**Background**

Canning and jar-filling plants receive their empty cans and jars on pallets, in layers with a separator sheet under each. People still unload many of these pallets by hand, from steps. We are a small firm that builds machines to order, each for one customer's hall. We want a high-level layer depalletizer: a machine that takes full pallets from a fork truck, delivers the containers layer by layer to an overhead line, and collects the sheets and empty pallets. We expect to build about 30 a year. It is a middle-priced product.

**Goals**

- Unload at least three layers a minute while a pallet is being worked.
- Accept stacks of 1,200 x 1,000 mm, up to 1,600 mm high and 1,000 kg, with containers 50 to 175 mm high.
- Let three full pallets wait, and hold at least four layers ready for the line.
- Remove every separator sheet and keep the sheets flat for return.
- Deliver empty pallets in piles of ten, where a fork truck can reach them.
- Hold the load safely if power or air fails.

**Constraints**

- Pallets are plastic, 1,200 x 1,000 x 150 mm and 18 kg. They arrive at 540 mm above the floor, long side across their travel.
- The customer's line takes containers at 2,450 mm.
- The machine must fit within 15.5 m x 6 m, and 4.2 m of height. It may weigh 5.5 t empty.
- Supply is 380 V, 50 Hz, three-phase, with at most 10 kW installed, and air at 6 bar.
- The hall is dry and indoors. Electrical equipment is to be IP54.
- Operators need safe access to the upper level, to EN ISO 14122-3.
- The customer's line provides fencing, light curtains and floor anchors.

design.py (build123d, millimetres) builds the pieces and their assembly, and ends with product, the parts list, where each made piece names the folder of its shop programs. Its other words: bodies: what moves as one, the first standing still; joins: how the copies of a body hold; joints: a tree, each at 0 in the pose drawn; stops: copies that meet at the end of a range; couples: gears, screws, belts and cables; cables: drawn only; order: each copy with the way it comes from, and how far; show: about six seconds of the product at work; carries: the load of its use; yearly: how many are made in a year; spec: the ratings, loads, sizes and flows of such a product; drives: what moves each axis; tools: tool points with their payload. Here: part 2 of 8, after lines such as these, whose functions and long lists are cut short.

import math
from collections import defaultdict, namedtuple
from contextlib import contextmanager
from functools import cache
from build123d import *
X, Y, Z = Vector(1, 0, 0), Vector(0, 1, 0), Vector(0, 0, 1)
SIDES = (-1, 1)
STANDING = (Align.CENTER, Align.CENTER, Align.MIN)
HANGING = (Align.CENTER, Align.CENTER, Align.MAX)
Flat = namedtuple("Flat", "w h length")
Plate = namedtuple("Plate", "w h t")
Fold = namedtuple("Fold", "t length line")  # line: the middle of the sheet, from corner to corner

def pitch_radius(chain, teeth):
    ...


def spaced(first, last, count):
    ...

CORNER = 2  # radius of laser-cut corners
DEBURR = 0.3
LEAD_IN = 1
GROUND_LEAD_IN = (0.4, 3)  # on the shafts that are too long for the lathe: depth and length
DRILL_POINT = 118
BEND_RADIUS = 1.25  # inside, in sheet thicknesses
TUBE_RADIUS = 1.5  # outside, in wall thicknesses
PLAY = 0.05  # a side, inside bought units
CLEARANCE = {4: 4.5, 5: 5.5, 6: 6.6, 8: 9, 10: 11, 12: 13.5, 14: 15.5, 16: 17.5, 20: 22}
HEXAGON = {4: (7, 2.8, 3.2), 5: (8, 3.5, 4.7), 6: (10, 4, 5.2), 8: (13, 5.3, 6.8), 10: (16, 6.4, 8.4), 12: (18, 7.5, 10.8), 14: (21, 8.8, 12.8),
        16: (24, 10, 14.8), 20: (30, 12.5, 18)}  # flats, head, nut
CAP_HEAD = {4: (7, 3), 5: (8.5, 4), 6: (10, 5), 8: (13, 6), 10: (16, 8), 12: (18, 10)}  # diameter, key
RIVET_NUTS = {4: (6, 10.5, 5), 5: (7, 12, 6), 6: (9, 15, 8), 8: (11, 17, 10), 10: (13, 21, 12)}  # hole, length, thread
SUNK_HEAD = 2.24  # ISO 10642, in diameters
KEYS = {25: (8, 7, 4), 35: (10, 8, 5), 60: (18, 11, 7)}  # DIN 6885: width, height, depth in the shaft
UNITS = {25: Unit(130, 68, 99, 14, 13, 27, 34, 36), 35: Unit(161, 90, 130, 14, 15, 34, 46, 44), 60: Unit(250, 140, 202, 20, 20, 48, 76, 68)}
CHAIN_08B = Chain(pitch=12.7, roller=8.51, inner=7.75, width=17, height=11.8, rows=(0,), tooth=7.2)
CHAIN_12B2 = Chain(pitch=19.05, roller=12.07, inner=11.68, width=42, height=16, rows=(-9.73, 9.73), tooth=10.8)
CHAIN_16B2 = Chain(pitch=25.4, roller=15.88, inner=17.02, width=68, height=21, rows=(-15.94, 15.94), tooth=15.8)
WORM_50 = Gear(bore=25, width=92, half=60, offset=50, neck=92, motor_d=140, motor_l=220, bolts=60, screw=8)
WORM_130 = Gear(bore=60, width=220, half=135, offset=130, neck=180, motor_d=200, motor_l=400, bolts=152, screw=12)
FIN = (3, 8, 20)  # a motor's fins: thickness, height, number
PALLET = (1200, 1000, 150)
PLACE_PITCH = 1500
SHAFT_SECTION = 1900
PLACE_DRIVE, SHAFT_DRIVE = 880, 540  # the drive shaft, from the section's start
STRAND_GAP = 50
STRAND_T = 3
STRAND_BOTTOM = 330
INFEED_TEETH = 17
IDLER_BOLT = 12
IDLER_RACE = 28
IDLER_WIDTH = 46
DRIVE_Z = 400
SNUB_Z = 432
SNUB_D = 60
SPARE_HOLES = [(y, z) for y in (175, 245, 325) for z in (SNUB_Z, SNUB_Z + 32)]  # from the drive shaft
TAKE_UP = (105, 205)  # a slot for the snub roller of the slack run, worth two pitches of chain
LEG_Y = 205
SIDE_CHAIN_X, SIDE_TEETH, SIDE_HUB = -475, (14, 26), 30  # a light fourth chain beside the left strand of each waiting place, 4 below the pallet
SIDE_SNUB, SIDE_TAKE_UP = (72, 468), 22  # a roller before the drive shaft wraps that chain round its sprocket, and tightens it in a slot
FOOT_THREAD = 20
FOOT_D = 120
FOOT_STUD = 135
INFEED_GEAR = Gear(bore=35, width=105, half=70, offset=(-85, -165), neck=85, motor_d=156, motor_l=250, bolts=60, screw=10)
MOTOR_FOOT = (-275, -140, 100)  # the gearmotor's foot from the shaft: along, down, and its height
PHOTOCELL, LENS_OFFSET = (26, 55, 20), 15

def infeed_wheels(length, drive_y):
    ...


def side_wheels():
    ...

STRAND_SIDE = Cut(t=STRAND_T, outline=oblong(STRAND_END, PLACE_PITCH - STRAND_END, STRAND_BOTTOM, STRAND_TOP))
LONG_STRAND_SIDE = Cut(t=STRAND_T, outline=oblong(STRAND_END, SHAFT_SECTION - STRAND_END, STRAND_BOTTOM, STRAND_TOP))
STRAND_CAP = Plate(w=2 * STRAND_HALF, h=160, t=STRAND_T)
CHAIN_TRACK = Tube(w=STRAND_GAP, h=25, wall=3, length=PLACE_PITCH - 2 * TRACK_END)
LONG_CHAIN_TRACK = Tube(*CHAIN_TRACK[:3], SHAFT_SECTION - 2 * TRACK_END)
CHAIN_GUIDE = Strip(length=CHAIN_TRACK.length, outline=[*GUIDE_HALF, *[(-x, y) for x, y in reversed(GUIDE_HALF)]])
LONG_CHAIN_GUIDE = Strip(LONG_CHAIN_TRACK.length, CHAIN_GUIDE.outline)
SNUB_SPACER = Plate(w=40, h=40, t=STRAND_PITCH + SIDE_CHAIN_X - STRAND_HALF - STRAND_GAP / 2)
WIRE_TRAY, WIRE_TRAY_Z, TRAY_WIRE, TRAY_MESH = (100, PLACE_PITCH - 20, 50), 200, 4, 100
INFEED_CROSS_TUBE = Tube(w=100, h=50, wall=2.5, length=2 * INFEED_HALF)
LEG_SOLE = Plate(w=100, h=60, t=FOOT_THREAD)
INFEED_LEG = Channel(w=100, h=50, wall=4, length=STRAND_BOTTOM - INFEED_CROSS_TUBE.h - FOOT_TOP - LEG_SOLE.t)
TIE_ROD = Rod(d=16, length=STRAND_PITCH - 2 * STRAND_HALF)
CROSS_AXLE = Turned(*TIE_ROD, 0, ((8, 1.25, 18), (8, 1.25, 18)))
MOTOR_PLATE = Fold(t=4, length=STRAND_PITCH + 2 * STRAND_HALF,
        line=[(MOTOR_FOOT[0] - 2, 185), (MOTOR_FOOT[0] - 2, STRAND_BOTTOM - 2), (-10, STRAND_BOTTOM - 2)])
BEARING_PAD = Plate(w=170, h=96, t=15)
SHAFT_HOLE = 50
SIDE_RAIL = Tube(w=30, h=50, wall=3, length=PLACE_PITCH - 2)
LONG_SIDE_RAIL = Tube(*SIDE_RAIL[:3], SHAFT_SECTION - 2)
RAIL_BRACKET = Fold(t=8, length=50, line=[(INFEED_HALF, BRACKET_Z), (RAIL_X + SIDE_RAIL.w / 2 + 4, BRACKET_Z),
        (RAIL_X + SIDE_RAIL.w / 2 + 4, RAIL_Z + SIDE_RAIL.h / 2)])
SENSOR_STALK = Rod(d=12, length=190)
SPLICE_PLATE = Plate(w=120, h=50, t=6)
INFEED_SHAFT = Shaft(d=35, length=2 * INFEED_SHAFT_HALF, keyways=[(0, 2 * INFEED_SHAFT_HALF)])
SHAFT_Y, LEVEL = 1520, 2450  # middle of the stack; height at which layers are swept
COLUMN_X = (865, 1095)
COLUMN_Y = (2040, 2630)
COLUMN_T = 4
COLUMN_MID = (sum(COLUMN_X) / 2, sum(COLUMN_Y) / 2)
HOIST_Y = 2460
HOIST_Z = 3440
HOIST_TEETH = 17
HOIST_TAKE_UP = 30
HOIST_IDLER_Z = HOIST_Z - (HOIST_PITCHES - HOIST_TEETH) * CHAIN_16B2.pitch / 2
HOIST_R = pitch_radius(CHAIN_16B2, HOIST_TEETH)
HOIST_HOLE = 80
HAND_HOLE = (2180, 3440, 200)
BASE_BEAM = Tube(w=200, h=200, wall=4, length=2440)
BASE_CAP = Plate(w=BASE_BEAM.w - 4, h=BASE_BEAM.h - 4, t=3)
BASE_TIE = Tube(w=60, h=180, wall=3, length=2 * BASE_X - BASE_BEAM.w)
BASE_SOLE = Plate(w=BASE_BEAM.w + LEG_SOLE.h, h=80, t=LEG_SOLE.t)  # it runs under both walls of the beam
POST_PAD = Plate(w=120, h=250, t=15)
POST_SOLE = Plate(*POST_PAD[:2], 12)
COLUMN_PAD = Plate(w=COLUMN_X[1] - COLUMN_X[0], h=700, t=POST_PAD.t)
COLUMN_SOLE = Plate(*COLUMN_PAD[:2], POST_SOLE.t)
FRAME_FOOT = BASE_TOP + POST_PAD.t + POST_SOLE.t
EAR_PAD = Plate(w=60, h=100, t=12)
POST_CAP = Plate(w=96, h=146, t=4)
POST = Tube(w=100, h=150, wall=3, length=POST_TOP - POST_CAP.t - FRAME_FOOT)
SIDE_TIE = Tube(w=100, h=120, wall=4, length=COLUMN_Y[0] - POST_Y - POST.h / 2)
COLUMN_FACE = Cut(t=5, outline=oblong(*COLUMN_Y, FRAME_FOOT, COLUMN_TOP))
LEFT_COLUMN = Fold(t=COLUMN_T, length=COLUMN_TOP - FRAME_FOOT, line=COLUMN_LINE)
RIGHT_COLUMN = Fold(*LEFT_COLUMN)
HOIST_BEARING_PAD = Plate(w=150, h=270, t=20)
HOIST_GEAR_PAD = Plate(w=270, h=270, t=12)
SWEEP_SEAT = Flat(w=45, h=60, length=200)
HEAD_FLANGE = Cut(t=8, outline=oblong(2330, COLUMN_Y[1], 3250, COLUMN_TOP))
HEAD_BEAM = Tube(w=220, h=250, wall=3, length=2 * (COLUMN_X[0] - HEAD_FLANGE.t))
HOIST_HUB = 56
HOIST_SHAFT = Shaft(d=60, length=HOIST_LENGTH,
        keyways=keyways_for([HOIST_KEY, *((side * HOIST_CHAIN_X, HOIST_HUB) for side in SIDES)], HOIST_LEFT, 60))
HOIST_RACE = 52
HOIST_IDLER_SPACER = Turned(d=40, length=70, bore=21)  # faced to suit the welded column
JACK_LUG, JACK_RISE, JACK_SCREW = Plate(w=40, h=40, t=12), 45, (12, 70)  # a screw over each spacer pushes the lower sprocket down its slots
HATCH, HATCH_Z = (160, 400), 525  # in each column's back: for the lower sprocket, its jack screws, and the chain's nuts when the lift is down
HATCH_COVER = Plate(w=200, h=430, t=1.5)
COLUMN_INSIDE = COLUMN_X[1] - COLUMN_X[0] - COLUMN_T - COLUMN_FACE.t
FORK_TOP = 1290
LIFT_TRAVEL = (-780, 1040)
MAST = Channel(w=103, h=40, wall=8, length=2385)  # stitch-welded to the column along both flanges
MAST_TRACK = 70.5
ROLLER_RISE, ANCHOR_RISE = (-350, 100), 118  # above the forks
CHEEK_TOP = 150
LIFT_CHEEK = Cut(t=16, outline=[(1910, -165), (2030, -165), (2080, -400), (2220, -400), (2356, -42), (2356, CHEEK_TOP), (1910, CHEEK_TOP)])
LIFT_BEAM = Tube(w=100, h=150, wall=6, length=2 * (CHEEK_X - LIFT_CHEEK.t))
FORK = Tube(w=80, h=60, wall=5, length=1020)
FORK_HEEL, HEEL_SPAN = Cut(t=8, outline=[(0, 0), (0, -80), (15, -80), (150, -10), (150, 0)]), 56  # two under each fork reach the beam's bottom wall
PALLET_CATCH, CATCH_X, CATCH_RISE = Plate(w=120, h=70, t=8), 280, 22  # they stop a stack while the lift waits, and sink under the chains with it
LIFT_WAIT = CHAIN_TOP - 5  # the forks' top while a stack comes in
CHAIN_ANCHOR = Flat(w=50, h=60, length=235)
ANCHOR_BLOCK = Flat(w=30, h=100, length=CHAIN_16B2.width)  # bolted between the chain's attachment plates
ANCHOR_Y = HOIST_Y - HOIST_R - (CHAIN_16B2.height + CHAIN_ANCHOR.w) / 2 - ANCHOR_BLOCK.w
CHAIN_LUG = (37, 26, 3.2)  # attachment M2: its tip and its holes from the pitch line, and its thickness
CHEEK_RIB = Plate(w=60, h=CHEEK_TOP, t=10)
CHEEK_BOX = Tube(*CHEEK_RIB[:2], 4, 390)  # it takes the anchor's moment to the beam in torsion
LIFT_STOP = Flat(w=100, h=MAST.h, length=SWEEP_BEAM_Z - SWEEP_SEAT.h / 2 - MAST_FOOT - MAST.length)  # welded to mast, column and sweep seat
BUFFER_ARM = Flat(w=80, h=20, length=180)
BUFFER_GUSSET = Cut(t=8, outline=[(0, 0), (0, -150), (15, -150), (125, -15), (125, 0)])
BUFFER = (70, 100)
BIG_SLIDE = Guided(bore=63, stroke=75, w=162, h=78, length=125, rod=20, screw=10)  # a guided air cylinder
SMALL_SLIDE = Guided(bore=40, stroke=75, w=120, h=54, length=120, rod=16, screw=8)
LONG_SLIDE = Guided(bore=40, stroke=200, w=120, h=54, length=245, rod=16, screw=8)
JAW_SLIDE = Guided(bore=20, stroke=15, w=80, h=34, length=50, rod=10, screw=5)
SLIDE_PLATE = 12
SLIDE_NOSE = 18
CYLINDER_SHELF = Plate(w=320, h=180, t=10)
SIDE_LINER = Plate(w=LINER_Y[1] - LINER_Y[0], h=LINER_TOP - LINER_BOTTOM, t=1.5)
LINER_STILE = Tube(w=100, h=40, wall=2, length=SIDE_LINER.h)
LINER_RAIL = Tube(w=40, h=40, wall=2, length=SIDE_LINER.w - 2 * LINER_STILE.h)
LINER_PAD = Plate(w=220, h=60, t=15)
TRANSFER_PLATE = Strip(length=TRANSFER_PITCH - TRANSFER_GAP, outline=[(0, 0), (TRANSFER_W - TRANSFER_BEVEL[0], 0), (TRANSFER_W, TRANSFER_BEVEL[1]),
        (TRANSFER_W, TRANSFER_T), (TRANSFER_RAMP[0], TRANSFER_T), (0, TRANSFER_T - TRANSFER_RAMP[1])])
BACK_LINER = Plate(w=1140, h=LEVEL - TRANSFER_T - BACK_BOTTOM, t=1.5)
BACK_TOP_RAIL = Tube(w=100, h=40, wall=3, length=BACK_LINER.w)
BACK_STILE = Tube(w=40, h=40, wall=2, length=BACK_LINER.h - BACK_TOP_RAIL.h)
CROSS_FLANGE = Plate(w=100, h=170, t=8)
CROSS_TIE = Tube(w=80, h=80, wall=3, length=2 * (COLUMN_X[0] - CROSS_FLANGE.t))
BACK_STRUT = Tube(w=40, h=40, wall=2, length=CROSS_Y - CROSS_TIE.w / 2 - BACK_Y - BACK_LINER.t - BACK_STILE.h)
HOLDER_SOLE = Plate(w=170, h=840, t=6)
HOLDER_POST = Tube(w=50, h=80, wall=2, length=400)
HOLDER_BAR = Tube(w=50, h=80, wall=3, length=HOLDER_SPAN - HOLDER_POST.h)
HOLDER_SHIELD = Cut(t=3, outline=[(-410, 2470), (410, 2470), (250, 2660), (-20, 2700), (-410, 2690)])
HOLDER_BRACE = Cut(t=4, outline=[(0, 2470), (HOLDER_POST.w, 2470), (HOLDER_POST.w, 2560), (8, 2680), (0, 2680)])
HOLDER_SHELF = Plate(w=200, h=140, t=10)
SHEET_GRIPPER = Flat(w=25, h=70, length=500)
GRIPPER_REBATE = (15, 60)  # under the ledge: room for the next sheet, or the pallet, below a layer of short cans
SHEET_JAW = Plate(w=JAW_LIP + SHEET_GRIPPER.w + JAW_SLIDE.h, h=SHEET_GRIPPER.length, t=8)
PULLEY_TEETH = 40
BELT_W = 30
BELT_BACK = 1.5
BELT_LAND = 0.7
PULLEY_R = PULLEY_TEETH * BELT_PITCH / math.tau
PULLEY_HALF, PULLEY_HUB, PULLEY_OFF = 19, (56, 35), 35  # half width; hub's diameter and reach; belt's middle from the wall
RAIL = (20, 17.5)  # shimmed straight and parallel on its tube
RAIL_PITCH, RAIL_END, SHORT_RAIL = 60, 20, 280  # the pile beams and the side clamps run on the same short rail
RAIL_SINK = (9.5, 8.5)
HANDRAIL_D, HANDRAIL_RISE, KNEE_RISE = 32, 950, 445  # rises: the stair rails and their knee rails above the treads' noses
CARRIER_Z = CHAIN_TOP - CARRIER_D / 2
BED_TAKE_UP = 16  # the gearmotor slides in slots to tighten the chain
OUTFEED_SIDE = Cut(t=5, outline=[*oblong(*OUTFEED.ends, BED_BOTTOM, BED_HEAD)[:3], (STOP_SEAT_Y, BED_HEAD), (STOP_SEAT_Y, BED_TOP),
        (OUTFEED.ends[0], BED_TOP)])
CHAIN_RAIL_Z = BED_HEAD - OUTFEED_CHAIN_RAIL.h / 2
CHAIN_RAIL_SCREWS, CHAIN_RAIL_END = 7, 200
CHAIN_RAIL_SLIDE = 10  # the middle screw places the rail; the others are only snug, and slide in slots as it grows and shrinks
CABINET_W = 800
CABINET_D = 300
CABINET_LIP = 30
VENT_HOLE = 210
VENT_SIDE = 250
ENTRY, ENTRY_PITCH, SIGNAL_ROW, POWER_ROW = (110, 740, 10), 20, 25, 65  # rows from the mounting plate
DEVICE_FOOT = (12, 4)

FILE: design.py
CABINET_LINE = [(CABINET_D - 1, CABINET_W / 2 - CABINET_LIP), (CABINET_D - 1, CABINET_W / 2 - 1), (1, CABINET_W / 2 - 1)]
CABINET_SHELL = Fold(t=2, length=1000, line=[*CABINET_LINE, *[(x, -y) for x, y in reversed(CABINET_LINE)]])
CABINET_BATTEN = Flat(w=20, h=20, length=700)
MOUNTING_PLATE = Plate(w=730, h=940, t=4)
DEVICE_X = COLUMN_X[1] + CABINET_SHELL.t + CABINET_BATTEN.w + MOUNTING_PLATE.t
ENTRY_X = DEVICE_X + (SIGNAL_ROW + POWER_ROW) / 2
CABINET_LID = Plate(w=CABINET_D, h=CABINET_W, t=3)
CABINET_COVER = Plate(w=CABINET_W, h=CABINET_SHELL.length, t=1.5)
DEVICES = {  # width, height, depth
    "Inverter": (72, 142, 145), "Hoist inverter": (110, 200, 160), "Controller": (285, 90, 83), "Power supply": (63, 125, 114), "Safety relay": (23, 100, 115),
    "Contactor": (45, 77, 86), "Main breaker": (75, 130, 82), "Terminal strip": (680, 50, 45), "Valve island": (120, 260, 70), "Air service unit": (150, 190,
            70),
    "Remote valve": (40, 110, 50), "Proximity switch": (40, 40, 60), "Pallet sensor": (40, 40, 50), "Button box": (90, 230, 135),
    "Branch breaker": (45, 97, 90), "Pump breaker": (45, 97, 90), "Brake relay": (45, 58, 80), "Braking resistor": (80, 240, 60), "Squaring regulator": (50, 90, 60)}
SWITCH_SHAFT, HANDLE_SIDE = (8, -35), 66  # its diameter, and its place on the breaker
SWITCH_RISE, LIFT_SWITCHES = 6, ((2317, 365), (2250, LEVEL))  # above the pulleys' axes; where the cheek's edge ends its travel
LIMIT_Y, LIFT_LIMITS = 2066, (LIFT_WAIT + CHEEK_TOP, LEVEL + 12)  # the waiting place and the final limit
PALLET_SENSOR_Y = 1850  # from here the stack creeps up to the catches
RESISTOR_AT, REGULATOR_AT = (2180, 2300), (940, 1620)
PLUG = (70, 150)

# Cables and hoses: diameter and finish. The ties that hold them along the frames are not drawn
MAINS, HOIST_LEAD, MOTOR_LEAD, CONTROL_LEAD, SENSOR_LEAD = [(d, "black rubber") for d in (16, 14, 10, 8, 5)]
PANEL_WIRE = (5, "#6a4a2a plastic")
AIR_HOSE = (8, "#2a62b8 plastic")
VACUUM_HOSE = (8, "#3b78cf plastic")
EJECTOR_HOSE = (10, "#e8707e plastic")
POWER_WIRE = (8, "black plastic")
EARTH_WIRE = (5, "#8fb82a plastic")
SUPPLY_HOSE, OIL_HOSE, UMBILICAL = (14, "black rubber"), (14, "black rubber"), (24, "black plastic")  # umbilical: an air hose and a bus cable in one sleeve
MOTOR_LANE, SENSOR_LANE, TRAY_Z = -408, -595, 2110  # along the infeed, motor cables lie in the wire trays and sensor cables on the rail brackets
JAW_HOSE_Z = LEVEL + 10  # the hoses between a jaw's two cylinders travel with the holder, above its fixed cylinder
SWEEP_VALVE_X = 450
HOSE_CLAMP = (64, 30, 45)
CABLE_TRAY = Fold(t=2, length=2025, line=[(1, 50), (1, 1), (199, 1), (199, 50)])


def tube_section(tube):
    with BuildSketch() as section:
        RectangleRounded(tube.w, tube.h, TUBE_RADIUS * tube.wall)
        RectangleRounded(tube.w - 2 * tube.wall, tube.h - 2 * tube.wall, (TUBE_RADIUS - 1) * tube.wall, mode=Mode.SUBTRACT)
    return section.sketch


def channel_section(channel):
    """The back lies on the x axis, the legs point to +y."""
    with BuildSketch() as section:
        Rectangle(channel.w, channel.h, align=(Align.CENTER, Align.MIN))
        with Locations((0, channel.wall)):
            Rectangle(channel.w - 2 * channel.wall, channel.h, align=(Align.CENTER, Align.MIN), mode=Mode.SUBTRACT)
    return section.sketch


def folded_section(fold):
    corners = [Vector(*point) for point in fold.line]
    normals = [Z.cross(b - a).normalized() for a, b in zip(corners, corners[1:])]
    mitres = [normals[0], *((a + b) / (1 + a.dot(b)) for a, b in zip(normals, normals[1:])), normals[-1]]
    faces = {side: [corner + mitre * side * fold.t / 2 for corner, mitre in zip(corners, mitres)] for side in SIDES}
    with BuildSketch() as section:
        Polygon(*faces[-1], *faces[1][::-1], align=None)
        for k, (a, b) in enumerate(zip(normals, normals[1:]), 1):
            for side in SIDES:
                outside = side * a.cross(b).Z < 0
                fillet(section.vertices().sort_by_distance(faces[side][k])[0], (BEND_RADIUS + outside) * fold.t)
    return section.sketch


def half_section(profile):
    with BuildSketch(Plane.XZ) as section:
        Polygon(*profile, align=None)
    return section.sketch


def bent_pipe(pipe):
    with BuildPart() as rail:
        with BuildLine() as path:
            FilletPolyline(*pipe.path, radius=pipe.radius)
        with BuildSketch(Plane(pipe.path[0], z_dir=Vector(pipe.path[1]) - Vector(pipe.path[0]))):
            Circle(pipe.d / 2)
            Circle(pipe.d / 2 - pipe.wall, mode=Mode.SUBTRACT)
        sweep(path=path.wire())
    return rail.part


def block(x, y, z, mode=Mode.ADD):
    """A box feature between two values on each axis."""
    with Locations([tuple((a + b) / 2 for a, b in (x, y, z))]):
        Box(*(abs(b - a) for a, b in (x, y, z)), mode=mode)


def boss(d, length, *points, along=Z, mode=Mode.ADD):
    """A round feature from each point."""
    with Locations(*[Plane(point, z_dir=along).location for point in points or [(0, 0, 0)]]):
        Cylinder(d / 2, length, align=STANDING, mode=mode)


def bore(d, depth, *points, along=Z):
    boss(d, depth, *points, along=along, mode=Mode.SUBTRACT)


def screw_holes(piece):
    """The clearance and tapped holes of the screw patterns that pass through this piece."""
    for along, d, depth, sunk in sorted({(hole.along, hole.d, hole.depth, hole.sunk) for hole in HOLES[piece]}):
        mouths = sorted(hole.at for hole in HOLES[piece] if (hole.along, hole.d, hole.depth, hole.sunk) == (along, d, depth, sunk))
        with Locations(*[Plane(mouth, z_dir=along).location for mouth in mouths]):
            Cylinder(d / 2, depth, align=STANDING, mode=Mode.SUBTRACT)
            if sunk:
                Cone(sunk / 2, 0, sunk / 2, align=STANDING, mode=Mode.SUBTRACT)


def turned_profile(part):
    """Half the section: lead-ins outside, and a through bore or a tapped hole at each end."""
    def end(tap):
        if not tap:
            return [(part.bore / 2, 0)]
        thread, pitch, depth = tap
        core, drilled = (thread - pitch) / 2, depth + 3 * pitch
        return [(0, drilled + core / math.tan(math.radians(DRILL_POINT / 2))), (core, drilled), (core, depth), (thread / 2, depth), (thread / 2, 0)]
    edge = [(part.d / 2 - LEAD_IN, 0), (part.d / 2, LEAD_IN)]
    return end(part.taps[0]) + edge + [(r, part.length - z) for r, z in reversed(end(part.taps[1]) + edge)]


def ground_ends(shaft):
    depth, length = GROUND_LEAD_IN
    return [(shaft.d / 2 - depth, 0), (shaft.d / 2, length)], [(shaft.d / 2, shaft.length - length), (shaft.d / 2 - depth, shaft.length)]


def long_shaft_profile(shaft):
    start, end = ground_ends(shaft)
    return [(0, 0), *start, *end, (0, shaft.length)]


def keyways(shaft):
    """DIN 6885 keyways on a shaft's +x side."""
    width, _, depth = KEYS[shaft.d]
    with BuildSketch(Plane.YZ.offset(shaft.d / 2 - depth)) as slots:
        for start, end in shaft.keyways:
            with Locations((0, (start + end) / 2)):
                SlotCenterToCenter(end - start, width, rotation=90)
    extrude(slots.sketch, depth, dir=X, mode=Mode.SUBTRACT)


def keyed_bore(d, start, end):
    """A hub's bore with its DIN 6885 keyway toward +x."""
    width, height, depth = KEYS[d]
    bore(d, end - start, (0, 0, start))
    block((0, d / 2 + height - depth + DEBURR), (-width / 2, width / 2), (start, end), Mode.SUBTRACT)


def hexagon(flats, z=0):
    with BuildSketch(Plane.XY.offset(z)) as outline:
        RegularPolygon(flats / 2, 6, major_radius=False)
    return outline.sketch


def hexagon_bolt(d, length):
    with BuildPart() as bolt:
        extrude(hexagon(HEXAGON[d][0]), HEXAGON[d][1])
        Cylinder(d / 2, length, align=HANGING)
    return bolt.part


def cap_screw(d, length):
    with BuildPart() as screw:
        Cylinder(CAP_HEAD[d][0] / 2, d, align=STANDING)
        Cylinder(d / 2, length, align=HANGING)
        extrude(hexagon(CAP_HEAD[d][1], d), -d / 2, mode=Mode.SUBTRACT)
    return screw.part


def countersunk_screw(d, length):
    with BuildPart() as screw:
        revolve(half_section([(0, 0), (0, -length), (d / 2, -length), (d / 2, (1 - SUNK_HEAD) * d / 2), (SUNK_HEAD * d / 2, 0)]), Axis.Z)
        extrude(hexagon(CAP_HEAD[d][1] - 1), -d / 3, mode=Mode.SUBTRACT)
    return screw.part


def set_screw(d, length):
    with BuildPart() as screw:
        Cylinder(d / 2, length, align=HANGING)
        extrude(hexagon(d / 2), -d / 2, mode=Mode.SUBTRACT)
    return screw.part


def hexagon_nut(d):
    with BuildPart() as nut:
        extrude(hexagon(HEXAGON[d][0]), HEXAGON[d][2])
        bore(d, HEXAGON[d][2])
    return nut.part


def rivet_nut(d):
    """Its small countersunk head and the bulge behind the wall are not drawn."""
    outside, length, thread = RIVET_NUTS[d]
    with BuildPart() as nut:
        boss(outside, length, along=-Z)
        bore(d, length, along=-Z)
        bore(CLEARANCE[d], length - thread, along=-Z)
    return nut.part


def parallel_key(width, height, length):
    with BuildPart() as key:
        with BuildSketch(Plane.YZ):
            SlotOverall(length, width, rotation=90)
        extrude(amount=height)
    return key.part


def sleeve(outside, inside, length):
    with BuildPart() as ring:
        Cylinder(outside / 2, length)
        Cylinder(inside / 2, length, mode=Mode.SUBTRACT)
    return ring.part


def bearing_housing(d):
    unit = UNITS[d]
    ear, hub = (unit.length - unit.bolts) / 2, unit.width / 2
    with BuildPart() as housing:
        extrude(loop_face([(-unit.bolts / 2, 0, ear), (0, 0, hub), (unit.bolts / 2, 0, ear), (0, 0, hub)]), unit.flange, dir=Z)
        Cone(hub - 1, hub - 5, unit.hub, align=STANDING)
        bore(unit.ring + 2 * PLAY, unit.hub)
        bore(unit.ring + 8 + 2 * PLAY, 8 + 2 * PLAY, (0, 0, unit.flange - PLAY))  # ball track
    return housing.part


def bearing_ring(d):
    unit = UNITS[d]
    with BuildPart() as ring:
        boss(unit.ring, unit.height - 2, (0, 0, 2))
        boss(unit.ring + 8, 8, (0, 0, unit.flange))  # balls and cage
        bore(d, unit.height)
    return ring.part


@cache
def finned_motor(d, length):
    """An IEC motor along z, with flange, fins, fan cowl, and its terminal box toward +x."""
    thick, high, count = FIN
    with BuildPart() as motor:
        with BuildSketch(Plane.XY.offset(0.1 * length)):
            Circle(d / 2 - high - 1)
            with PolarLocations(d / 2 - high - 1, count):
                Rectangle(2 * high, thick)
        extrude(amount=0.55 * length)
        boss(0.8 * d, 0.1 * length)
        revolve(half_section([(0, 0.65 * length), (d / 2, 0.65 * length), (d / 2, length - 2 * high), (d / 2 - 2 * high, length), (0, length)]), Axis.Z)
        bore(0.6 * d, 2, (0, 0, length - 2))  # air inlet
        block((0.3 * d, 0.75 * d), (-0.28 * d, 0.28 * d), (0.15 * length, 0.15 * length + 0.6 * d))
    return motor.part


@cache
def worm_case(gear):
    """The hollow shaft lies along z, between the two mounting faces; the motor points to +x."""
    with BuildPart() as case:
        with BuildSketch(Plane.XY.offset(5)):
            with Locations((0, gear.offset / 4)):
                RectangleRounded(2 * gear.half, 2 * gear.half + gear.offset / 2, gear.half / 4)
        extrude(amount=gear.width - 10)
        boss(1.85 * gear.half, gear.width)
        boss(0.6 * gear.width, gear.neck, (0, gear.offset, gear.width / 2), along=X)
        with Locations(Plane((gear.neck, gear.offset, gear.width / 2), x_dir=Y, z_dir=X)):
            add(finned_motor(gear.motor_d, gear.motor_l))
        hub_room(gear)
    return case.part


def hub_room(gear):
    bore(1.6 * gear.bore + 2 * PLAY, gear.width)
    bore(2.4 * gear.bore + 2 * PLAY, gear.width / 4 + 2 * PLAY, (0, 0, 3 * gear.width / 8 - PLAY))


@cache
def gear_hub(gear):
    with BuildPart() as hub:
        boss(1.6 * gear.bore, gear.width - 1, (0, 0, 0.5))
        boss(2.4 * gear.bore, gear.width / 4, (0, 0, 3 * gear.width / 8))  # output wheel
        keyed_bore(gear.bore, 0, gear.width)
    return hub.part


def rim(wheel, angle, grow=0):
    """Where a loop that runs in the direction `angle` touches a wheel (x, y, radius). A negative radius lies outside the loop."""
    x, y, radius = wheel
    return Vector(x + (radius + grow) * math.sin(angle), y - (radius + grow) * math.cos(angle))


def wraps(wheels):
    """For each wheel of an anticlockwise loop: the direction in which the loop arrives, and the angle through which it turns."""
    leaves = [math.atan2(b[1] - a[1], b[0] - a[0]) - math.asin((b[2] - a[2]) / math.dist(a[:2], b[:2])) for a, b in zip(wheels, wheels[1:] + wheels[:1])]
    return [(leaves[k - 1], (leaves[k] - leaves[k - 1]) % math.copysign(math.tau, wheel[2])) for k, wheel in enumerate(wheels)]


def loop_face(wheels, grow=0):
    arcs = [[rim(wheel, start + turn * part, grow) for part in (0, 0.5, 1)] for wheel, (start, turn) in zip(wheels, wraps(wheels))]
    with BuildSketch() as face:
        with BuildLine():
            for arc, following in zip(arcs, arcs[1:] + arcs[:1]):
                ThreePointArc(*arc)
                Line(arc[-1], following[0])
        make_face()
    return face.sketch


def band(wheels, inside, outside, width):
    with BuildPart() as loop:
        extrude(loop_face(wheels, outside), width / 2, both=True)
        extrude(loop_face(wheels, -inside), width / 2, both=True, mode=Mode.SUBTRACT)
    return loop.part


def roller_chain(chain, wheels, passed=()):
    """Rows of link plates, with the rollers of the free runs between them; simplified. passed: the x of sprockets along the way."""
    turns, rollers = wraps(wheels), []
    for k, wheel in enumerate(wheels):
        a, b = rim(wheels[k - 1], turns[k][0]), rim(wheel, turns[k][0])
        rollers += [a + (b - a).normalized() * chain.pitch * n for n in range(2, int((b - a).length / chain.pitch) - 1)]
    with BuildPart() as loop:
        add(band(wheels, chain.height / 2, chain.height / 2, chain.width))
        with Locations(*[(0, 0, row) for row in chain.rows]):
            add(band(wheels, chain.height, chain.height, chain.inner), mode=Mode.SUBTRACT)
        with Locations(*[roller for roller in rollers if all(abs(roller.X - x) > 2 * chain.pitch for x in passed)]):
            Cylinder(chain.roller / 2, chain.width - 2)
    return loop.part


@cache
def sprocket(chain, teeth, length):
    """Centred on z = 0; the link plates ride on the hub."""
    radius, seat = pitch_radius(chain, teeth), 0.505 * chain.roller
    with BuildPart() as wheel:
        with BuildSketch(*[Plane.XY.offset(row - chain.tooth / 2) for row in chain.rows]):
            Circle(radius + 0.3 * chain.roller)
            with PolarLocations(radius + seat, teeth):
                SlotCenterToCenter(2 * seat, 2 * seat, mode=Mode.SUBTRACT)
        extrude(amount=chain.tooth)
        Cylinder(radius - chain.height / 2 - PLAY, length)
    return wheel.part


def strand_holes(drive_y):
    bore(SHAFT_HOLE, STRAND_T, (drive_y, DRIVE_Z))
    bore(CLEARANCE[IDLER_BOLT], STRAND_T, *[(drive_y + y, z) for y, z in SPARE_HOLES])
    bore(CLEARANCE[UNITS[35].screw], STRAND_T, *grid(UNITS[35].bolts, centre=(drive_y, DRIVE_Z)))
    take_up_slot(Plane((drive_y - sum(TAKE_UP) / 2, SNUB_Z, 0), X, Z), IDLER_BOLT, TAKE_UP[1] - TAKE_UP[0], STRAND_T)


def gearmotor_slots(bed):
    bore(WORM_50.bore + BED_TAKE_UP + 3, OUTFEED_SIDE.t, (bed.drive, CARRIER_Z))
    for y, z in grid(WORM_50.bolts, WORM_50.bolts, (bed.drive, CARRIER_Z)):
        take_up_slot(Plane((y, z, 0), X, Z), WORM_50.screw, BED_TAKE_UP, OUTFEED_SIDE.t)


def chain_rail_screws(bed):
    return spaced(bed.ends[0] + CHAIN_RAIL_END, bed.ends[1] - CHAIN_RAIL_END, CHAIN_RAIL_SCREWS)


def chain_rail_slots(bed):
    for k, y in enumerate(chain_rail_screws(bed)):
        if k != CHAIN_RAIL_SCREWS // 2:
            take_up_slot(Plane((y, CHAIN_RAIL_Z, 0), X, Z), 5, CHAIN_RAIL_SLIDE, OUTFEED_SIDE.t)


def take_up_slot(plane, bolt, travel, depth):
    with BuildSketch(plane) as slot:
        SlotCenterToCenter(travel, CLEARANCE[bolt])
    extrude(slot.sketch, depth, dir=plane.z_dir, mode=Mode.SUBTRACT)


def column_window(y, width, height):
    with BuildSketch(Plane.YZ.offset(COLUMN_X[1])) as window:
        with Locations((y, HOIST_Z - FRAME_FOOT)):
            RectangleRounded(width, height, 10)
    extrude(window.sketch, COLUMN_T, dir=-X, mode=Mode.SUBTRACT)
    take_up_slot(Plane((COLUMN_X[1], y, HOIST_IDLER_Z - FRAME_FOOT), Z, -X), 20, HOIST_TAKE_UP, COLUMN_T)
    back = math.copysign(1, y)
    with BuildSketch(Plane((COLUMN_MID[0], back * (COLUMN_Y[1] - COLUMN_MID[1]), HATCH_Z - FRAME_FOOT), X, Y)) as hatch:
        RectangleRounded(*HATCH, 20)
    extrude(hatch.sketch, COLUMN_T, dir=Y * -back, mode=Mode.SUBTRACT)


def slide_guides(slide, z):
    return [(side * (slide.w / 2 - slide.rod), 0, z) for side in SIDES]


def slide_body(slide):
    """The rod leaves along +z from z = 0; the body stands on its -y face."""
    with BuildPart() as body:
        Box(slide.w, slide.h, slide.length, align=HANGING)
        chamfer(body.edges().filter_by(Axis.Z), 3)
        bore(slide.bore, slide.stroke + 15 + 2 * PLAY, (0, 0, 10 - slide.length - PLAY))
        bore(slide.rod + 2 * PLAY, slide.length, (0, 0, -slide.length / 2), *slide_guides(slide, -slide.length))
    return body.part


def slide_rod(slide):
    with BuildPart() as rod:
        with Locations((0, 0, SLIDE_NOSE)):
            Box(slide.w + 5 * slide.screw, slide.h - 8, SLIDE_PLATE, align=HANGING)
        boss(slide.rod, slide.length, (0, 0, 10 - slide.length), *slide_guides(slide, 10 - slide.length))
        boss(slide.bore - 2 * PLAY, 15, (0, 0, 10 - slide.length))
    return rod.part


def mast_channel(length):
    with BuildPart() as channel:
        block((-MAST.w / 2, MAST.w / 2), (0, MAST.h), (0, length))
        block((-MAST_TRACK / 2, MAST_TRACK / 2), (MAST.wall, MAST.h), (0, length), Mode.SUBTRACT)
    return channel.part


def rail_section(play):
    half, high = RAIL[0] / 2 + play, RAIL[1]
    flank_points = [(half, -play), (half, 0.45 * high + play), (half - 2.7, 0.58 * high + play), (half - 2.7, 0.68 * high - play), (half, 0.8 * high - play),
            (half, high + play)]
    with BuildSketch() as section:
        Polygon(*flank_points, *[(-x, y) for x, y in reversed(flank_points)], align=None)
    return section.sketch


def rail_holes(length):
    """Of a long rail's holes every fourth and the last are drawn."""
    holes = range(RAIL_END, length, RAIL_PITCH)
    return [*holes[:-2:4], holes[-1]] if length > SHORT_RAIL else list(holes)


def profile_rail(length):
    with BuildPart() as rail:
        extrude(rail_section(0), length, dir=Z)
        bore(*RAIL_SINK, *[(0, RAIL[1], z) for z in rail_holes(length)], along=-Y)
    return rail.part


@cache
def toothed_pulley():
    with BuildPart() as pulley:
        with BuildSketch():
            Circle(PULLEY_R - BELT_LAND - PLAY)
            with PolarLocations(PULLEY_R - 1.6, PULLEY_TEETH):
                Circle(2.6, mode=Mode.SUBTRACT)
        extrude(amount=PULLEY_HALF, both=True)
        boss(2 * PULLEY_R + 6, 2, (0, 0, -PULLEY_HALF), (0, 0, PULLEY_HALF - 2))
    return pulley.part


def toothed_belt(pulleys):
    """A length whose ends lie in the carriage's two toothed clamps. It is drawn closed, still and without its teeth, which are 3.4 high."""
    return band([(position, 0, PULLEY_R) for position in pulleys], BELT_LAND, BELT_BACK, BELT_W)


def cope(pipe):
    bore(HANDRAIL_D, 2 * pipe.d, *[(-pipe.d, 0, z) for z in pipe.copes], along=X)


def device(name):
    """A control unit that stands on z = 0, with a screw lug at each end."""
    width, height, depth = DEVICES[name]
    with BuildPart() as unit:
        Box(width, height, depth, align=STANDING)
        chamfer(unit.edges().group_by(Axis.Z)[-1], 3)
        Box(min(width, 40), height + 2 * DEVICE_FOOT[0], DEVICE_FOOT[1], align=STANDING)
        block((6 - width / 2, width / 2 - 6), (0.1 * height, 0.35 * height), (depth - 1, depth), Mode.SUBTRACT)  # display
    return unit.part


def heat_sink(name):
    """Upright air ways behind the electronics."""
    width, height, depth = DEVICES[name]
    with Locations((0, 0, depth / 4)), GridLocations(8, 0, width // 8 - 1, 1):
        Box(6, height, depth / 3, mode=Mode.SUBTRACT)


def louvre(depth):
    """Without its filter mat and rotor."""
    with BuildPart() as vent:
        Box(VENT_SIDE, VENT_SIDE, DEVICE_FOOT[1], align=STANDING)
        Box(VENT_HOLE + 8, VENT_HOLE + 8, depth, align=STANDING)
        bore(VENT_HOLE, depth - 3)
        with GridLocations(0, 12, 1, 13):
            Box(0.65 * VENT_HOLE, 9, depth, align=STANDING, mode=Mode.SUBTRACT)
    return vent.part


def make_bearing_25_housing():
    with BuildPart() as piece:
        add(bearing_housing(25))
        screw_holes("Bearing 25 housing")
    return piece.part


def make_bearing_25_ring():
    with BuildPart() as piece:
        add(bearing_ring(25))
        screw_holes("Bearing 25 ring")
    return piece.part


def make_bearing_35_housing():
    with BuildPart() as piece:
        add(bearing_housing(35))
        screw_holes("Bearing 35 housing")
    return piece.part


def make_bearing_35_ring():
    with BuildPart() as piece:
        add(bearing_ring(35))
        screw_holes("Bearing 35 ring")
    return piece.part


def make_bearing_60_housing():
    with BuildPart() as piece:
        add(bearing_housing(60))
        screw_holes("Bearing 60 housing")
    return piece.part


def make_bearing_60_ring():
    with BuildPart() as piece:
        add(bearing_ring(60))
        screw_holes("Bearing 60 ring")
    return piece.part


def make_strand_side():
    with BuildPart() as piece:
        with BuildSketch():
            Polygon(*STRAND_SIDE.outline, align=None)
        extrude(amount=STRAND_SIDE.t, dir=Z)
        strand_holes(PLACE_DRIVE)
        take_up_slot(Plane((PLACE_DRIVE - SIDE_SNUB[0], SIDE_SNUB[1], 0), X, Z), IDLER_BOLT, SIDE_TAKE_UP, STRAND_T)
        screw_holes("Strand side")
    return piece.part


def make_long_strand_side():
    with BuildPart() as piece:
        with BuildSketch():
            Polygon(*LONG_STRAND_SIDE.outline, align=None)
        extrude(amount=LONG_STRAND_SIDE.t, dir=Z)
        strand_holes(SHAFT_DRIVE)
        screw_holes("Long strand side")
    return piece.part


def make_strand_cap():
    with BuildPart() as piece:
        with BuildSketch():
            RectangleRounded(STRAND_CAP.w, STRAND_CAP.h, CORNER)
        extrude(amount=STRAND_CAP.t)
    return piece.part


def make_chain_track():
    with BuildPart() as piece:
        extrude(tube_section(CHAIN_TRACK), CHAIN_TRACK.length)
        screw_holes("Chain track")
    return piece.part


def make_long_chain_track():
    with BuildPart() as piece:
        extrude(tube_section(LONG_CHAIN_TRACK), LONG_CHAIN_TRACK.length)
        screw_holes("Long chain track")
    return piece.part


def make_chain_guide():
    with BuildPart() as piece:
        with BuildSketch():
            Polygon(*CHAIN_GUIDE.outline, align=None)
        extrude(amount=CHAIN_GUIDE.length, dir=Z)
        screw_holes("Chain guide")
    return piece.part


def make_long_chain_guide():
    with BuildPart() as piece:
        with BuildSketch():
            Polygon(*LONG_CHAIN_GUIDE.outline, align=None)
        extrude(amount=LONG_CHAIN_GUIDE.length, dir=Z)
        screw_holes("Long chain guide")
    return piece.part


def make_infeed_cross_tube():
    with BuildPart() as piece:
        extrude(tube_section(INFEED_CROSS_TUBE), INFEED_CROSS_TUBE.length)
    return piece.part


def make_leg_sole():
    with BuildPart() as piece:
        with BuildSketch():
            RectangleRounded(LEG_SOLE.w, LEG_SOLE.h, CORNER)
        extrude(amount=LEG_SOLE.t)
        screw_holes("Leg sole")
    return piece.part


def make_infeed_leg():
    with BuildPart() as piece:
        extrude(channel_section(INFEED_LEG), INFEED_LEG.length)
        screw_holes("Infeed leg")
    return piece.part


def make_tie_rod():
    with BuildPart() as piece:
        with BuildSketch():
            Circle(TIE_ROD.d / 2)
        extrude(amount=TIE_ROD.length)
    return piece.part


def make_cross_axle():
    with BuildPart() as piece:
        revolve(half_section(turned_profile(CROSS_AXLE)), Axis.Z)
    return piece.part


def make_motor_plate():
    with BuildPart() as piece:
        extrude(folded_section(MOTOR_PLATE), MOTOR_PLATE.length, dir=Z)
        with BuildSketch(Plane.XZ.offset(-STRAND_BOTTOM)):  # room for the gear case
            with Locations((0, MOTOR_PLATE.length / 2 + 127)):
                RectangleRounded(280, 205, 10)
        extrude(amount=MOTOR_PLATE.t, mode=Mode.SUBTRACT)
        screw_holes("Motor plate")
    return piece.part


def make_bearing_pad():
    with BuildPart() as piece:
        with BuildSketch():
            RectangleRounded(BEARING_PAD.w, BEARING_PAD.h, CORNER)
        extrude(amount=BEARING_PAD.t)
        bore(SHAFT_HOLE, BEARING_PAD.t)
        screw_holes("Bearing pad")
    return piece.part


def make_side_rail():
    with BuildPart() as piece:
        extrude(tube_section(SIDE_RAIL), SIDE_RAIL.length)
        screw_holes("Side rail")
    return piece.part


def make_long_side_rail():
    with BuildPart() as piece:
        extrude(tube_section(LONG_SIDE_RAIL), LONG_SIDE_RAIL.length)
        screw_holes("Long side rail")
    return piece.part

def make_rail_bracket():
    with BuildPart() as piece:
        extrude(folded_section(RAIL_BRACKET), RAIL_BRACKET.length, dir=Z)
        screw_holes("Rail bracket")
    return piece.part


def make_sensor_stalk():
    with BuildPart() as piece:
        with BuildSketch():
            Circle(SENSOR_STALK.d / 2)
        extrude(amount=SENSOR_STALK.length)
    return piece.part


def make_splice_plate():
    with BuildPart() as piece:
        with BuildSketch():
            RectangleRounded(SPLICE_PLATE.w, SPLICE_PLATE.h, CORNER)
        extrude(amount=SPLICE_PLATE.t)
        screw_holes("Splice plate")
    return piece.part


def make_infeed_shaft():
    with BuildPart() as piece:
        revolve(half_section(long_shaft_profile(INFEED_SHAFT)), Axis.Z)
        keyways(INFEED_SHAFT)
    return piece.part


def make_levelling_foot():
    with BuildPart() as piece:
        revolve(half_section([(0, 0), (FOOT_D / 2, 0), (FOOT_D / 2, 14), (FOOT_THREAD, 28), (0, 28)]), Axis.Z)
        boss(FOOT_THREAD, FOOT_STUD)
    return piece.part


def make_infeed_chain():
    return roller_chain(CHAIN_12B2, infeed_wheels(PLACE_PITCH, PLACE_DRIVE))


def make_long_infeed_chain():
    return roller_chain(CHAIN_12B2, infeed_wheels(SHAFT_SECTION, SHAFT_DRIVE))


def make_infeed_sprocket():
    with BuildPart() as piece:
        add(sprocket(CHAIN_12B2, INFEED_TEETH, IDLER_WIDTH))
        keyed_bore(INFEED_SHAFT.d, -IDLER_WIDTH / 2, IDLER_WIDTH / 2)
        screw_holes("Infeed sprocket")
    return piece.part


def make_idler_sprocket():
    with BuildPart() as piece:
        add(sprocket(CHAIN_12B2, INFEED_TEETH, IDLER_WIDTH))
        bore(IDLER_RACE + 2 * PLAY, IDLER_WIDTH, (0, 0, -IDLER_WIDTH / 2))
    return piece.part


def make_idler_race():
    return sleeve(IDLER_RACE, IDLER_BOLT + 2 * PLAY, STRAND_GAP)


def make_side_chain():
    return roller_chain(CHAIN_08B, side_wheels())


def make_side_sprocket():
    with BuildPart() as piece:
        add(sprocket(CHAIN_08B, SIDE_TEETH[1], SIDE_HUB))
        keyed_bore(INFEED_SHAFT.d, -SIDE_HUB / 2, SIDE_HUB / 2)
        screw_holes("Side sprocket")
    return piece.part


def make_side_idler():
    with BuildPart() as piece:
        add(sprocket(CHAIN_08B, SIDE_TEETH[0], 18))
        Cylinder(IDLER_RACE / 2 + PLAY, SIDE_HUB, mode=Mode.SUBTRACT)
        Cylinder(0.6 * IDLER_RACE + PLAY, 8 + 2 * PLAY, mode=Mode.SUBTRACT)
    return piece.part


def make_side_idler_race():
    with BuildPart() as piece:
        add(sleeve(IDLER_RACE, CROSS_AXLE.d + PLAY, 42))
        add(sleeve(1.2 * IDLER_RACE, IDLER_RACE - 2, 8))
        screw_holes("Side idler race")
    return piece.part


def make_snub_roller():
    return sleeve(SNUB_D, IDLER_RACE + 2 * PLAY, IDLER_WIDTH)


def make_snub_race():
    return sleeve(IDLER_RACE, IDLER_BOLT + 2 * PLAY, STRAND_GAP)


def make_snub_spacer():
    with BuildPart() as piece:
        with BuildSketch():
            RectangleRounded(SNUB_SPACER.w, SNUB_SPACER.h, CORNER)
        extrude(amount=SNUB_SPACER.t)
        screw_holes("Snub spacer")
    return piece.part


def make_infeed_gearmotor():
    with BuildPart() as piece:
        gear, (foot, down, high) = INFEED_GEAR, MOTOR_FOOT
        extrude(loop_face([(0, 0, gear.half), (*gear.offset, gear.neck)]), gear.width, dir=Z)
        block((foot, gear.offset[0]), (down - high / 2, down + high / 2), (5, gear.width - 5))
        with Locations(Plane(gear.offset, x_dir=X, z_dir=-Z)):
            add(finned_motor(gear.motor_d, gear.motor_l))
        hub_room(gear)
        screw_holes("Infeed gearmotor")
    return piece.part


def make_infeed_gearmotor_hub():
    with BuildPart() as piece:
        add(gear_hub(INFEED_GEAR))
        boss(1.6 * INFEED_GEAR.bore, 17, (0, 0, -16))  # locking collar
        keyed_bore(INFEED_GEAR.bore, -16, 1)
        screw_holes("Infeed gearmotor hub")
    return piece.part


def make_photocell():
    with BuildPart() as piece:
        Box(*PHOTOCELL)
        bore(SENSOR_STALK.d, PHOTOCELL[2], (0, 0, -PHOTOCELL[2] / 2))
        bore(12, 1, (PHOTOCELL[0] / 2, LENS_OFFSET, 0), along=-X)  # lens
    return piece.part


def make_wire_tray():
    with BuildPart() as piece:
        width, length, height = WIRE_TRAY
        radius, ribs = TRAY_WIRE / 2, [TRAY_MESH * (k - length // TRAY_MESH // 2) for k in range(length // TRAY_MESH + 1)]
        with Locations(*[(width / 2, y, 0) for y in ribs]):  # cross wires drawn square
            Box(width, TRAY_WIRE, height, align=STANDING)
        block((TRAY_WIRE, width - TRAY_WIRE), (-length, length), (TRAY_WIRE, height), Mode.SUBTRACT)
        runs = [(width / 2, 1), *((x, z) for x in (radius + 1, width - radius - 1) for z in (1, height - 1))]
        boss(TRAY_WIRE, length, *[(x, -length / 2, z) for x, z in runs], along=Y)
        with Locations(*grid(0, PLACE_PITCH - 2 * LEG_Y, (radius, 0))):  # fixing plates
            Box(TRAY_WIRE, 40, height, align=STANDING)
        screw_holes("Wire tray")
    return piece.part


def make_base_beam():
    with BuildPart() as piece:
        extrude(tube_section(BASE_BEAM), BASE_BEAM.length)
    return piece.part


def make_base_cap():
    with BuildPart() as piece:
        with BuildSketch():
            RectangleRounded(BASE_CAP.w, BASE_CAP.h, CORNER)
        extrude(amount=BASE_CAP.t)
    return piece.part


def make_base_tie():
    with BuildPart() as piece:
        extrude(tube_section(BASE_TIE), BASE_TIE.length)
    return piece.part


def make_base_sole():
    with BuildPart() as piece:
        with BuildSketch():
            RectangleRounded(BASE_SOLE.w, BASE_SOLE.h, CORNER)
        extrude(amount=BASE_SOLE.t)
        screw_holes("Base sole")
    return piece.part


def make_post_pad():
    with BuildPart() as piece:
        with BuildSketch():
            RectangleRounded(POST_PAD.w, POST_PAD.h, CORNER)
        extrude(amount=POST_PAD.t)
        screw_holes("Post pad")
    return piece.part


def make_post_sole():
    with BuildPart() as piece:
        with BuildSketch():
            RectangleRounded(POST_SOLE.w, POST_SOLE.h, CORNER)
        extrude(amount=POST_SOLE.t)
        screw_holes("Post sole")
    return piece.part


def make_column_pad():
    with BuildPart() as piece:
        with BuildSketch():
            RectangleRounded(COLUMN_PAD.w, COLUMN_PAD.h, CORNER)
        extrude(amount=COLUMN_PAD.t)
        block((-70, 70), (-240, 240), (0, COLUMN_PAD.t), Mode.SUBTRACT)
        screw_holes("Column pad")
    return piece.part


def make_column_sole():
    with BuildPart() as piece:
        with BuildSketch():
            RectangleRounded(COLUMN_SOLE.w, COLUMN_SOLE.h, CORNER)
        extrude(amount=COLUMN_SOLE.t)
        block((-70, 70), (-240, 240), (0, COLUMN_PAD.t), Mode.SUBTRACT)
        screw_holes("Column sole")
    return piece.part


def make_ear_pad():
    with BuildPart() as piece:
        with BuildSketch():
            RectangleRounded(EAR_PAD.w, EAR_PAD.h, CORNER)
        extrude(amount=EAR_PAD.t)
        screw_holes("Ear pad")
    return piece.part


def make_post_cap():
    with BuildPart() as piece:
        with BuildSketch():
            RectangleRounded(POST_CAP.w, POST_CAP.h, CORNER)
        extrude(amount=POST_CAP.t)
    return piece.part


def make_post():
    with BuildPart() as piece:
        extrude(tube_section(POST), POST.length)
    return piece.part


def make_side_tie():
    with BuildPart() as piece:
        extrude(tube_section(SIDE_TIE), SIDE_TIE.length)
        screw_holes("Side tie")
    return piece.part


def make_column_face():
    with BuildPart() as piece:
        with BuildSketch():
            Polygon(*COLUMN_FACE.outline, align=None)
        extrude(amount=COLUMN_FACE.t, dir=Z)
        bore(HOIST_HOLE, COLUMN_FACE.t, (HOIST_Y, HOIST_Z))
        bore(HAND_HOLE[2], COLUMN_FACE.t, HAND_HOLE[:2])
        bore(CLEARANCE[UNITS[60].screw], COLUMN_FACE.t, *grid(0, UNITS[60].bolts, (HOIST_Y, HOIST_Z)))
        take_up_slot(Plane((HOIST_Y, HOIST_IDLER_Z, 0), Y, Z), 20, HOIST_TAKE_UP, COLUMN_FACE.t)
        with BuildSketch():
            with Locations((ANCHOR_Y + 15, FORK_TOP + ANCHOR_RISE + sum(LIFT_TRAVEL) / 2)):
                RectangleRounded(CHAIN_ANCHOR.w + 60, LIFT_TRAVEL[1] - LIFT_TRAVEL[0] + 2 * CHAIN_ANCHOR.h, 15)
        extrude(amount=COLUMN_FACE.t, mode=Mode.SUBTRACT)
        screw_holes("Column face")
    return piece.part


def make_left_column():
    with BuildPart() as piece:
        extrude(folded_section(LEFT_COLUMN), LEFT_COLUMN.length, dir=Z)
        column_window(COLUMN_MID[1] - HOIST_Y, 200, 200)
        screw_holes("Left column")
    return piece.part


def make_right_column():
    with BuildPart() as piece:
        extrude(folded_section(RIGHT_COLUMN), RIGHT_COLUMN.length, dir=Z)
        column_window(HOIST_Y - COLUMN_MID[1], HOIST_HOLE, 230)
        screw_holes("Right column")
    return piece.part


def make_hoist_bearing_pad():
    with BuildPart() as piece:
        with BuildSketch():
            RectangleRounded(HOIST_BEARING_PAD.w, HOIST_BEARING_PAD.h, CORNER)
        extrude(amount=HOIST_BEARING_PAD.t)
        bore(HOIST_HOLE, HOIST_BEARING_PAD.t)
        screw_holes("Hoist bearing pad")
    return piece.part


def make_hoist_gear_pad():
    with BuildPart() as piece:
        with BuildSketch():
            RectangleRounded(HOIST_GEAR_PAD.w, HOIST_GEAR_PAD.h, CORNER)
        extrude(amount=HOIST_GEAR_PAD.t)
        bore(HOIST_HOLE, HOIST_GEAR_PAD.t)
        screw_holes("Hoist gear pad")
    return piece.part


def make_sweep_seat():
    with BuildPart() as piece:
        with BuildSketch():
            Rectangle(SWEEP_SEAT.w, SWEEP_SEAT.h)
        extrude(amount=SWEEP_SEAT.length)
        screw_holes("Sweep seat")
    return piece.part


def make_head_flange():
    with BuildPart() as piece:
        with BuildSketch():
            Polygon(*HEAD_FLANGE.outline, align=None)
        extrude(amount=HEAD_FLANGE.t, dir=Z)
        bore(HOIST_HOLE, HEAD_FLANGE.t, (HOIST_Y, HOIST_Z))
        screw_holes("Head flange")
    return piece.part


def make_head_beam():
    with BuildPart() as piece:
        extrude(tube_section(HEAD_BEAM), HEAD_BEAM.length)
        screw_holes("Head beam")
    return piece.part


def make_hoist_shaft():
    with BuildPart() as piece:
        revolve(half_section(long_shaft_profile(HOIST_SHAFT)), Axis.Z)
        keyways(HOIST_SHAFT)
    return piece.part


def make_hoist_idler_spacer():
    with BuildPart() as piece:
        revolve(half_section(turned_profile(HOIST_IDLER_SPACER)), Axis.Z)
    return piece.part


def make_jack_lug():
    with BuildPart() as piece:
        with BuildSketch():
            RectangleRounded(JACK_LUG.w, JACK_LUG.h, CORNER)
        extrude(amount=JACK_LUG.t)
        screw_holes("Jack lug")
    return piece.part


def make_hatch_cover():
    with BuildPart() as piece:
        with BuildSketch():
            RectangleRounded(HATCH_COVER.w, HATCH_COVER.h, CORNER)
        extrude(amount=HATCH_COVER.t)
        screw_holes("Hatch cover")
    return piece.part


def make_plate_foot():
    with BuildPart() as piece:
        Box(200, FOOT_D, 12, align=STANDING)
        bore(18, 12, *grid(150))
        boss(2 * FOOT_THREAD, 28)
        boss(FOOT_THREAD, FOOT_STUD)
    return piece.part


def make_hoist_gearmotor():
    with BuildPart() as piece:
        add(worm_case(WORM_130))
        screw_holes("Hoist gearmotor")
    return piece.part


def make_hoist_gearmotor_hub():
    return gear_hub(WORM_130)


def make_hoist_sprocket():
    with BuildPart() as piece:
        add(sprocket(CHAIN_16B2, HOIST_TEETH, HOIST_HUB))
        keyed_bore(HOIST_SHAFT.d, -HOIST_HUB / 2, HOIST_HUB / 2)
        screw_holes("Hoist sprocket")
    return piece.part


def make_hoist_idler():
    with BuildPart() as piece:
        add(sprocket(CHAIN_16B2, HOIST_TEETH, HOIST_HUB))
        bore(HOIST_RACE + 2 * PLAY, HOIST_HUB, (0, 0, -HOIST_HUB / 2))
    return piece.part


def make_hoist_idler_race():
    return sleeve(HOIST_RACE, 20 + 2 * PLAY, COLUMN_INSIDE - 2 * HOIST_IDLER_SPACER.length)


def make_hoist_chain():
    return roller_chain(CHAIN_16B2, [(HOIST_Y, HOIST_IDLER_Z, HOIST_R), (HOIST_Y, HOIST_Z, HOIST_R)])


def make_lift_cheek():
    with BuildPart() as piece:
        with BuildSketch():
            Polygon(*LIFT_CHEEK.outline, align=None)
        extrude(amount=LIFT_CHEEK.t, dir=Z)
        screw_holes("Lift cheek")
    return piece.part


def make_cheek_box():
    with BuildPart() as piece:
        extrude(tube_section(CHEEK_BOX), CHEEK_BOX.length)
        screw_holes("Cheek box")
    return piece.part


def make_cheek_rib():
    with BuildPart() as piece:
        with BuildSketch():
            RectangleRounded(CHEEK_RIB.w, CHEEK_RIB.h, CORNER)
        extrude(amount=CHEEK_RIB.t)
    return piece.part


def make_lift_beam():
    with BuildPart() as piece:
        extrude(tube_section(LIFT_BEAM), LIFT_BEAM.length)
    return piece.part


def make_fork():
    with BuildPart() as piece:
        extrude(tube_section(FORK), FORK.length)
    return piece.part


def make_fork_heel():
    with BuildPart() as piece:
        with BuildSketch():
            Polygon(*FORK_HEEL.outline, align=None)
        extrude(amount=FORK_HEEL.t, dir=Z)
    return piece.part


def make_pallet_catch():
    with BuildPart() as piece:
        with BuildSketch():
            RectangleRounded(PALLET_CATCH.w, PALLET_CATCH.h, CORNER)
        extrude(amount=PALLET_CATCH.t)
    return piece.part


def make_chain_anchor():
    with BuildPart() as piece:
        with BuildSketch():
            Rectangle(CHAIN_ANCHOR.w, CHAIN_ANCHOR.h)
        extrude(amount=CHAIN_ANCHOR.length)
    return piece.part


def make_anchor_block():
    with BuildPart() as piece:
        with BuildSketch():
            Rectangle(ANCHOR_BLOCK.w, ANCHOR_BLOCK.h)
        extrude(amount=ANCHOR_BLOCK.length)
        screw_holes("Anchor block")
    return piece.part


def make_chain_lug():  # riveted into the chain, but drawn beside it so as to travel with the lift
    with BuildPart() as piece:
        tip, holes, thick = CHAIN_LUG
        with BuildSketch():
            with Locations((holes - tip, 0)):
                RectangleRounded(tip + CHAIN_16B2.height / 2, CHAIN_16B2.pitch + CHAIN_16B2.height, 6, align=(Align.MIN, Align.CENTER))
        extrude(amount=thick)
        screw_holes("Chain lug")
    return piece.part


def make_lift_stop():
    with BuildPart() as piece:
        with BuildSketch():
            Rectangle(LIFT_STOP.w, LIFT_STOP.h)
        extrude(amount=LIFT_STOP.length)
        screw_holes("Lift stop")
    return piece.part


def make_buffer_arm():
    with BuildPart() as piece:
        with BuildSketch():
            Rectangle(BUFFER_ARM.w, BUFFER_ARM.h)
        extrude(amount=BUFFER_ARM.length)
        screw_holes("Buffer arm")
    return piece.part


def make_buffer_gusset():
    with BuildPart() as piece:
        with BuildSketch():
            Polygon(*BUFFER_GUSSET.outline, align=None)
        extrude(amount=BUFFER_GUSSET.t, dir=Z)
    return piece.part


def make_lift_buffer():
    with BuildPart() as piece:
        boss(*BUFFER)
        boss(12, 20, along=-Z)
    return piece.part


def make_pallet():
    with BuildPart() as piece:
        width, depth, height = PALLET
        with BuildSketch():
            RectangleRounded(width, depth, 25)
        extrude(amount=height)
        for side in SIDES:  # fork openings
            block((side * 75, side * (width / 2 - 150)), (-depth, depth), (25, height - 35), Mode.SUBTRACT)
            block((-width, width), (side * 75, side * (depth / 2 - 130)), (25, height - 35), Mode.SUBTRACT)
        with GridLocations(width / 2 - 75, depth / 2 - 55, 2, 2), GridLocations(75, 100, 5, 3):
            Box(58, 80, height, align=STANDING, mode=Mode.SUBTRACT)
    return piece.part


def make_cylinder_shelf():
    with BuildPart() as piece:
        with BuildSketch():
            RectangleRounded(CYLINDER_SHELF.w, CYLINDER_SHELF.h, CORNER)
        extrude(amount=CYLINDER_SHELF.t)
        screw_holes("Cylinder shelf")
    return piece.part


def make_side_liner():
    with BuildPart() as piece:
        with BuildSketch():
            RectangleRounded(SIDE_LINER.w, SIDE_LINER.h, CORNER)
        extrude(amount=SIDE_LINER.t)
    return piece.part


def make_liner_stile():
    with BuildPart() as piece:
        extrude(tube_section(LINER_STILE), LINER_STILE.length)
    return piece.part


def make_liner_rail():
    with BuildPart() as piece:
        extrude(tube_section(LINER_RAIL), LINER_RAIL.length)
    return piece.part


def make_liner_pad():
    with BuildPart() as piece:
        with BuildSketch():
            RectangleRounded(LINER_PAD.w, LINER_PAD.h, CORNER)
        extrude(amount=LINER_PAD.t)
        screw_holes("Liner pad")
    return piece.part


def make_transfer_plate():
    with BuildPart() as piece:
        with BuildSketch():
            Polygon(*TRANSFER_PLATE.outline, align=None)
        extrude(amount=TRANSFER_PLATE.length, dir=Z)
        screw_holes("Transfer plate")
    return piece.part


def make_back_liner():
    with BuildPart() as piece:
        with BuildSketch():
            RectangleRounded(BACK_LINER.w, BACK_LINER.h, CORNER)
        extrude(amount=BACK_LINER.t)
    return piece.part


def make_back_top_rail():
    with BuildPart() as piece:
        extrude(tube_section(BACK_TOP_RAIL), BACK_TOP_RAIL.length)
        screw_holes("Back top rail")
    return piece.part


def make_back_stile():
    with BuildPart() as piece:
        extrude(tube_section(BACK_STILE), BACK_STILE.length)
    return piece.part


def make_cross_flange():
    with BuildPart() as piece:
        with BuildSketch():
            RectangleRounded(CROSS_FLANGE.w, CROSS_FLANGE.h, CORNER)
        extrude(amount=CROSS_FLANGE.t)
        screw_holes("Cross flange")
    return piece.part


def make_cross_tie():
    with BuildPart() as piece:
        extrude(tube_section(CROSS_TIE), CROSS_TIE.length)
        screw_holes("Cross tie")
    return piece.part


def make_back_strut():
    with BuildPart() as piece:
        extrude(tube_section(BACK_STRUT), BACK_STRUT.length)
    return piece.part


def make_holder_sole():
    with BuildPart() as piece:
        with BuildSketch():
            RectangleRounded(HOLDER_SOLE.w, HOLDER_SOLE.h, CORNER)
        extrude(amount=HOLDER_SOLE.t)
        screw_holes("Holder sole")
    return piece.part


def make_holder_post():
    with BuildPart() as piece:
        extrude(tube_section(HOLDER_POST), HOLDER_POST.length)
    return piece.part


def make_holder_bar():
    with BuildPart() as piece:
        extrude(tube_section(HOLDER_BAR), HOLDER_BAR.length)
    return piece.part


def make_holder_shield():
    with BuildPart() as piece:
        with BuildSketch():
            Polygon(*HOLDER_SHIELD.outline, align=None)
        extrude(amount=HOLDER_SHIELD.t, dir=Z)
        bore(14, HOLDER_SHIELD.t, *grid(300, 90, (-60, 2590)))
    return piece.part


def make_holder_brace():
    with BuildPart() as piece:
        with BuildSketch():
            Polygon(*HOLDER_BRACE.outline, align=None)
        extrude(amount=HOLDER_BRACE.t, dir=Z)
    return piece.part


def make_holder_shelf():
    with BuildPart() as piece:
        with BuildSketch():
            RectangleRounded(HOLDER_SHELF.w, HOLDER_SHELF.h, CORNER)
        extrude(amount=HOLDER_SHELF.t)
        screw_holes("Holder shelf")
    return piece.part


def make_sheet_gripper():
    with BuildPart() as piece:
        with BuildSketch():
            Rectangle(SHEET_GRIPPER.w, SHEET_GRIPPER.h)
            with Locations((SHEET_GRIPPER.w / 2, -SHEET_GRIPPER.h / 2)):
                Rectangle(*GRIPPER_REBATE, align=(Align.MAX, Align.MIN), mode=Mode.SUBTRACT)
        extrude(amount=SHEET_GRIPPER.length)
        screw_holes("Sheet gripper")
    return piece.part


def make_sheet_jaw():
    with BuildPart() as piece:
        with BuildSketch():
            RectangleRounded(SHEET_JAW.w, SHEET_JAW.h, CORNER)
        extrude(amount=SHEET_JAW.t)
        screw_holes("Sheet jaw")
    return piece.part


def make_big_slide():
    with BuildPart() as piece:
        add(slide_body(BIG_SLIDE))
        screw_holes("Big slide")
    return piece.part


def make_big_slide_rod():
    with BuildPart() as piece:
        add(slide_rod(BIG_SLIDE))
        screw_holes("Big slide rod")
    return piece.part


def make_small_slide():
    with BuildPart() as piece:
        add(slide_body(SMALL_SLIDE))
        screw_holes("Small slide")
    return piece.part


def make_small_slide_rod():
    with BuildPart() as piece:
        add(slide_rod(SMALL_SLIDE))
        screw_holes("Small slide rod")
    return piece.part


def make_long_slide():
    with BuildPart() as piece:
        add(slide_body(LONG_SLIDE))
        screw_holes("Long slide")
    return piece.part


def make_long_slide_rod():
    with BuildPart() as piece:
        add(slide_rod(LONG_SLIDE))
        screw_holes("Long slide rod")
    return piece.part


def make_jaw_slide():
    with BuildPart() as piece:
        add(slide_body(JAW_SLIDE))
        screw_holes("Jaw slide")
    return piece.part
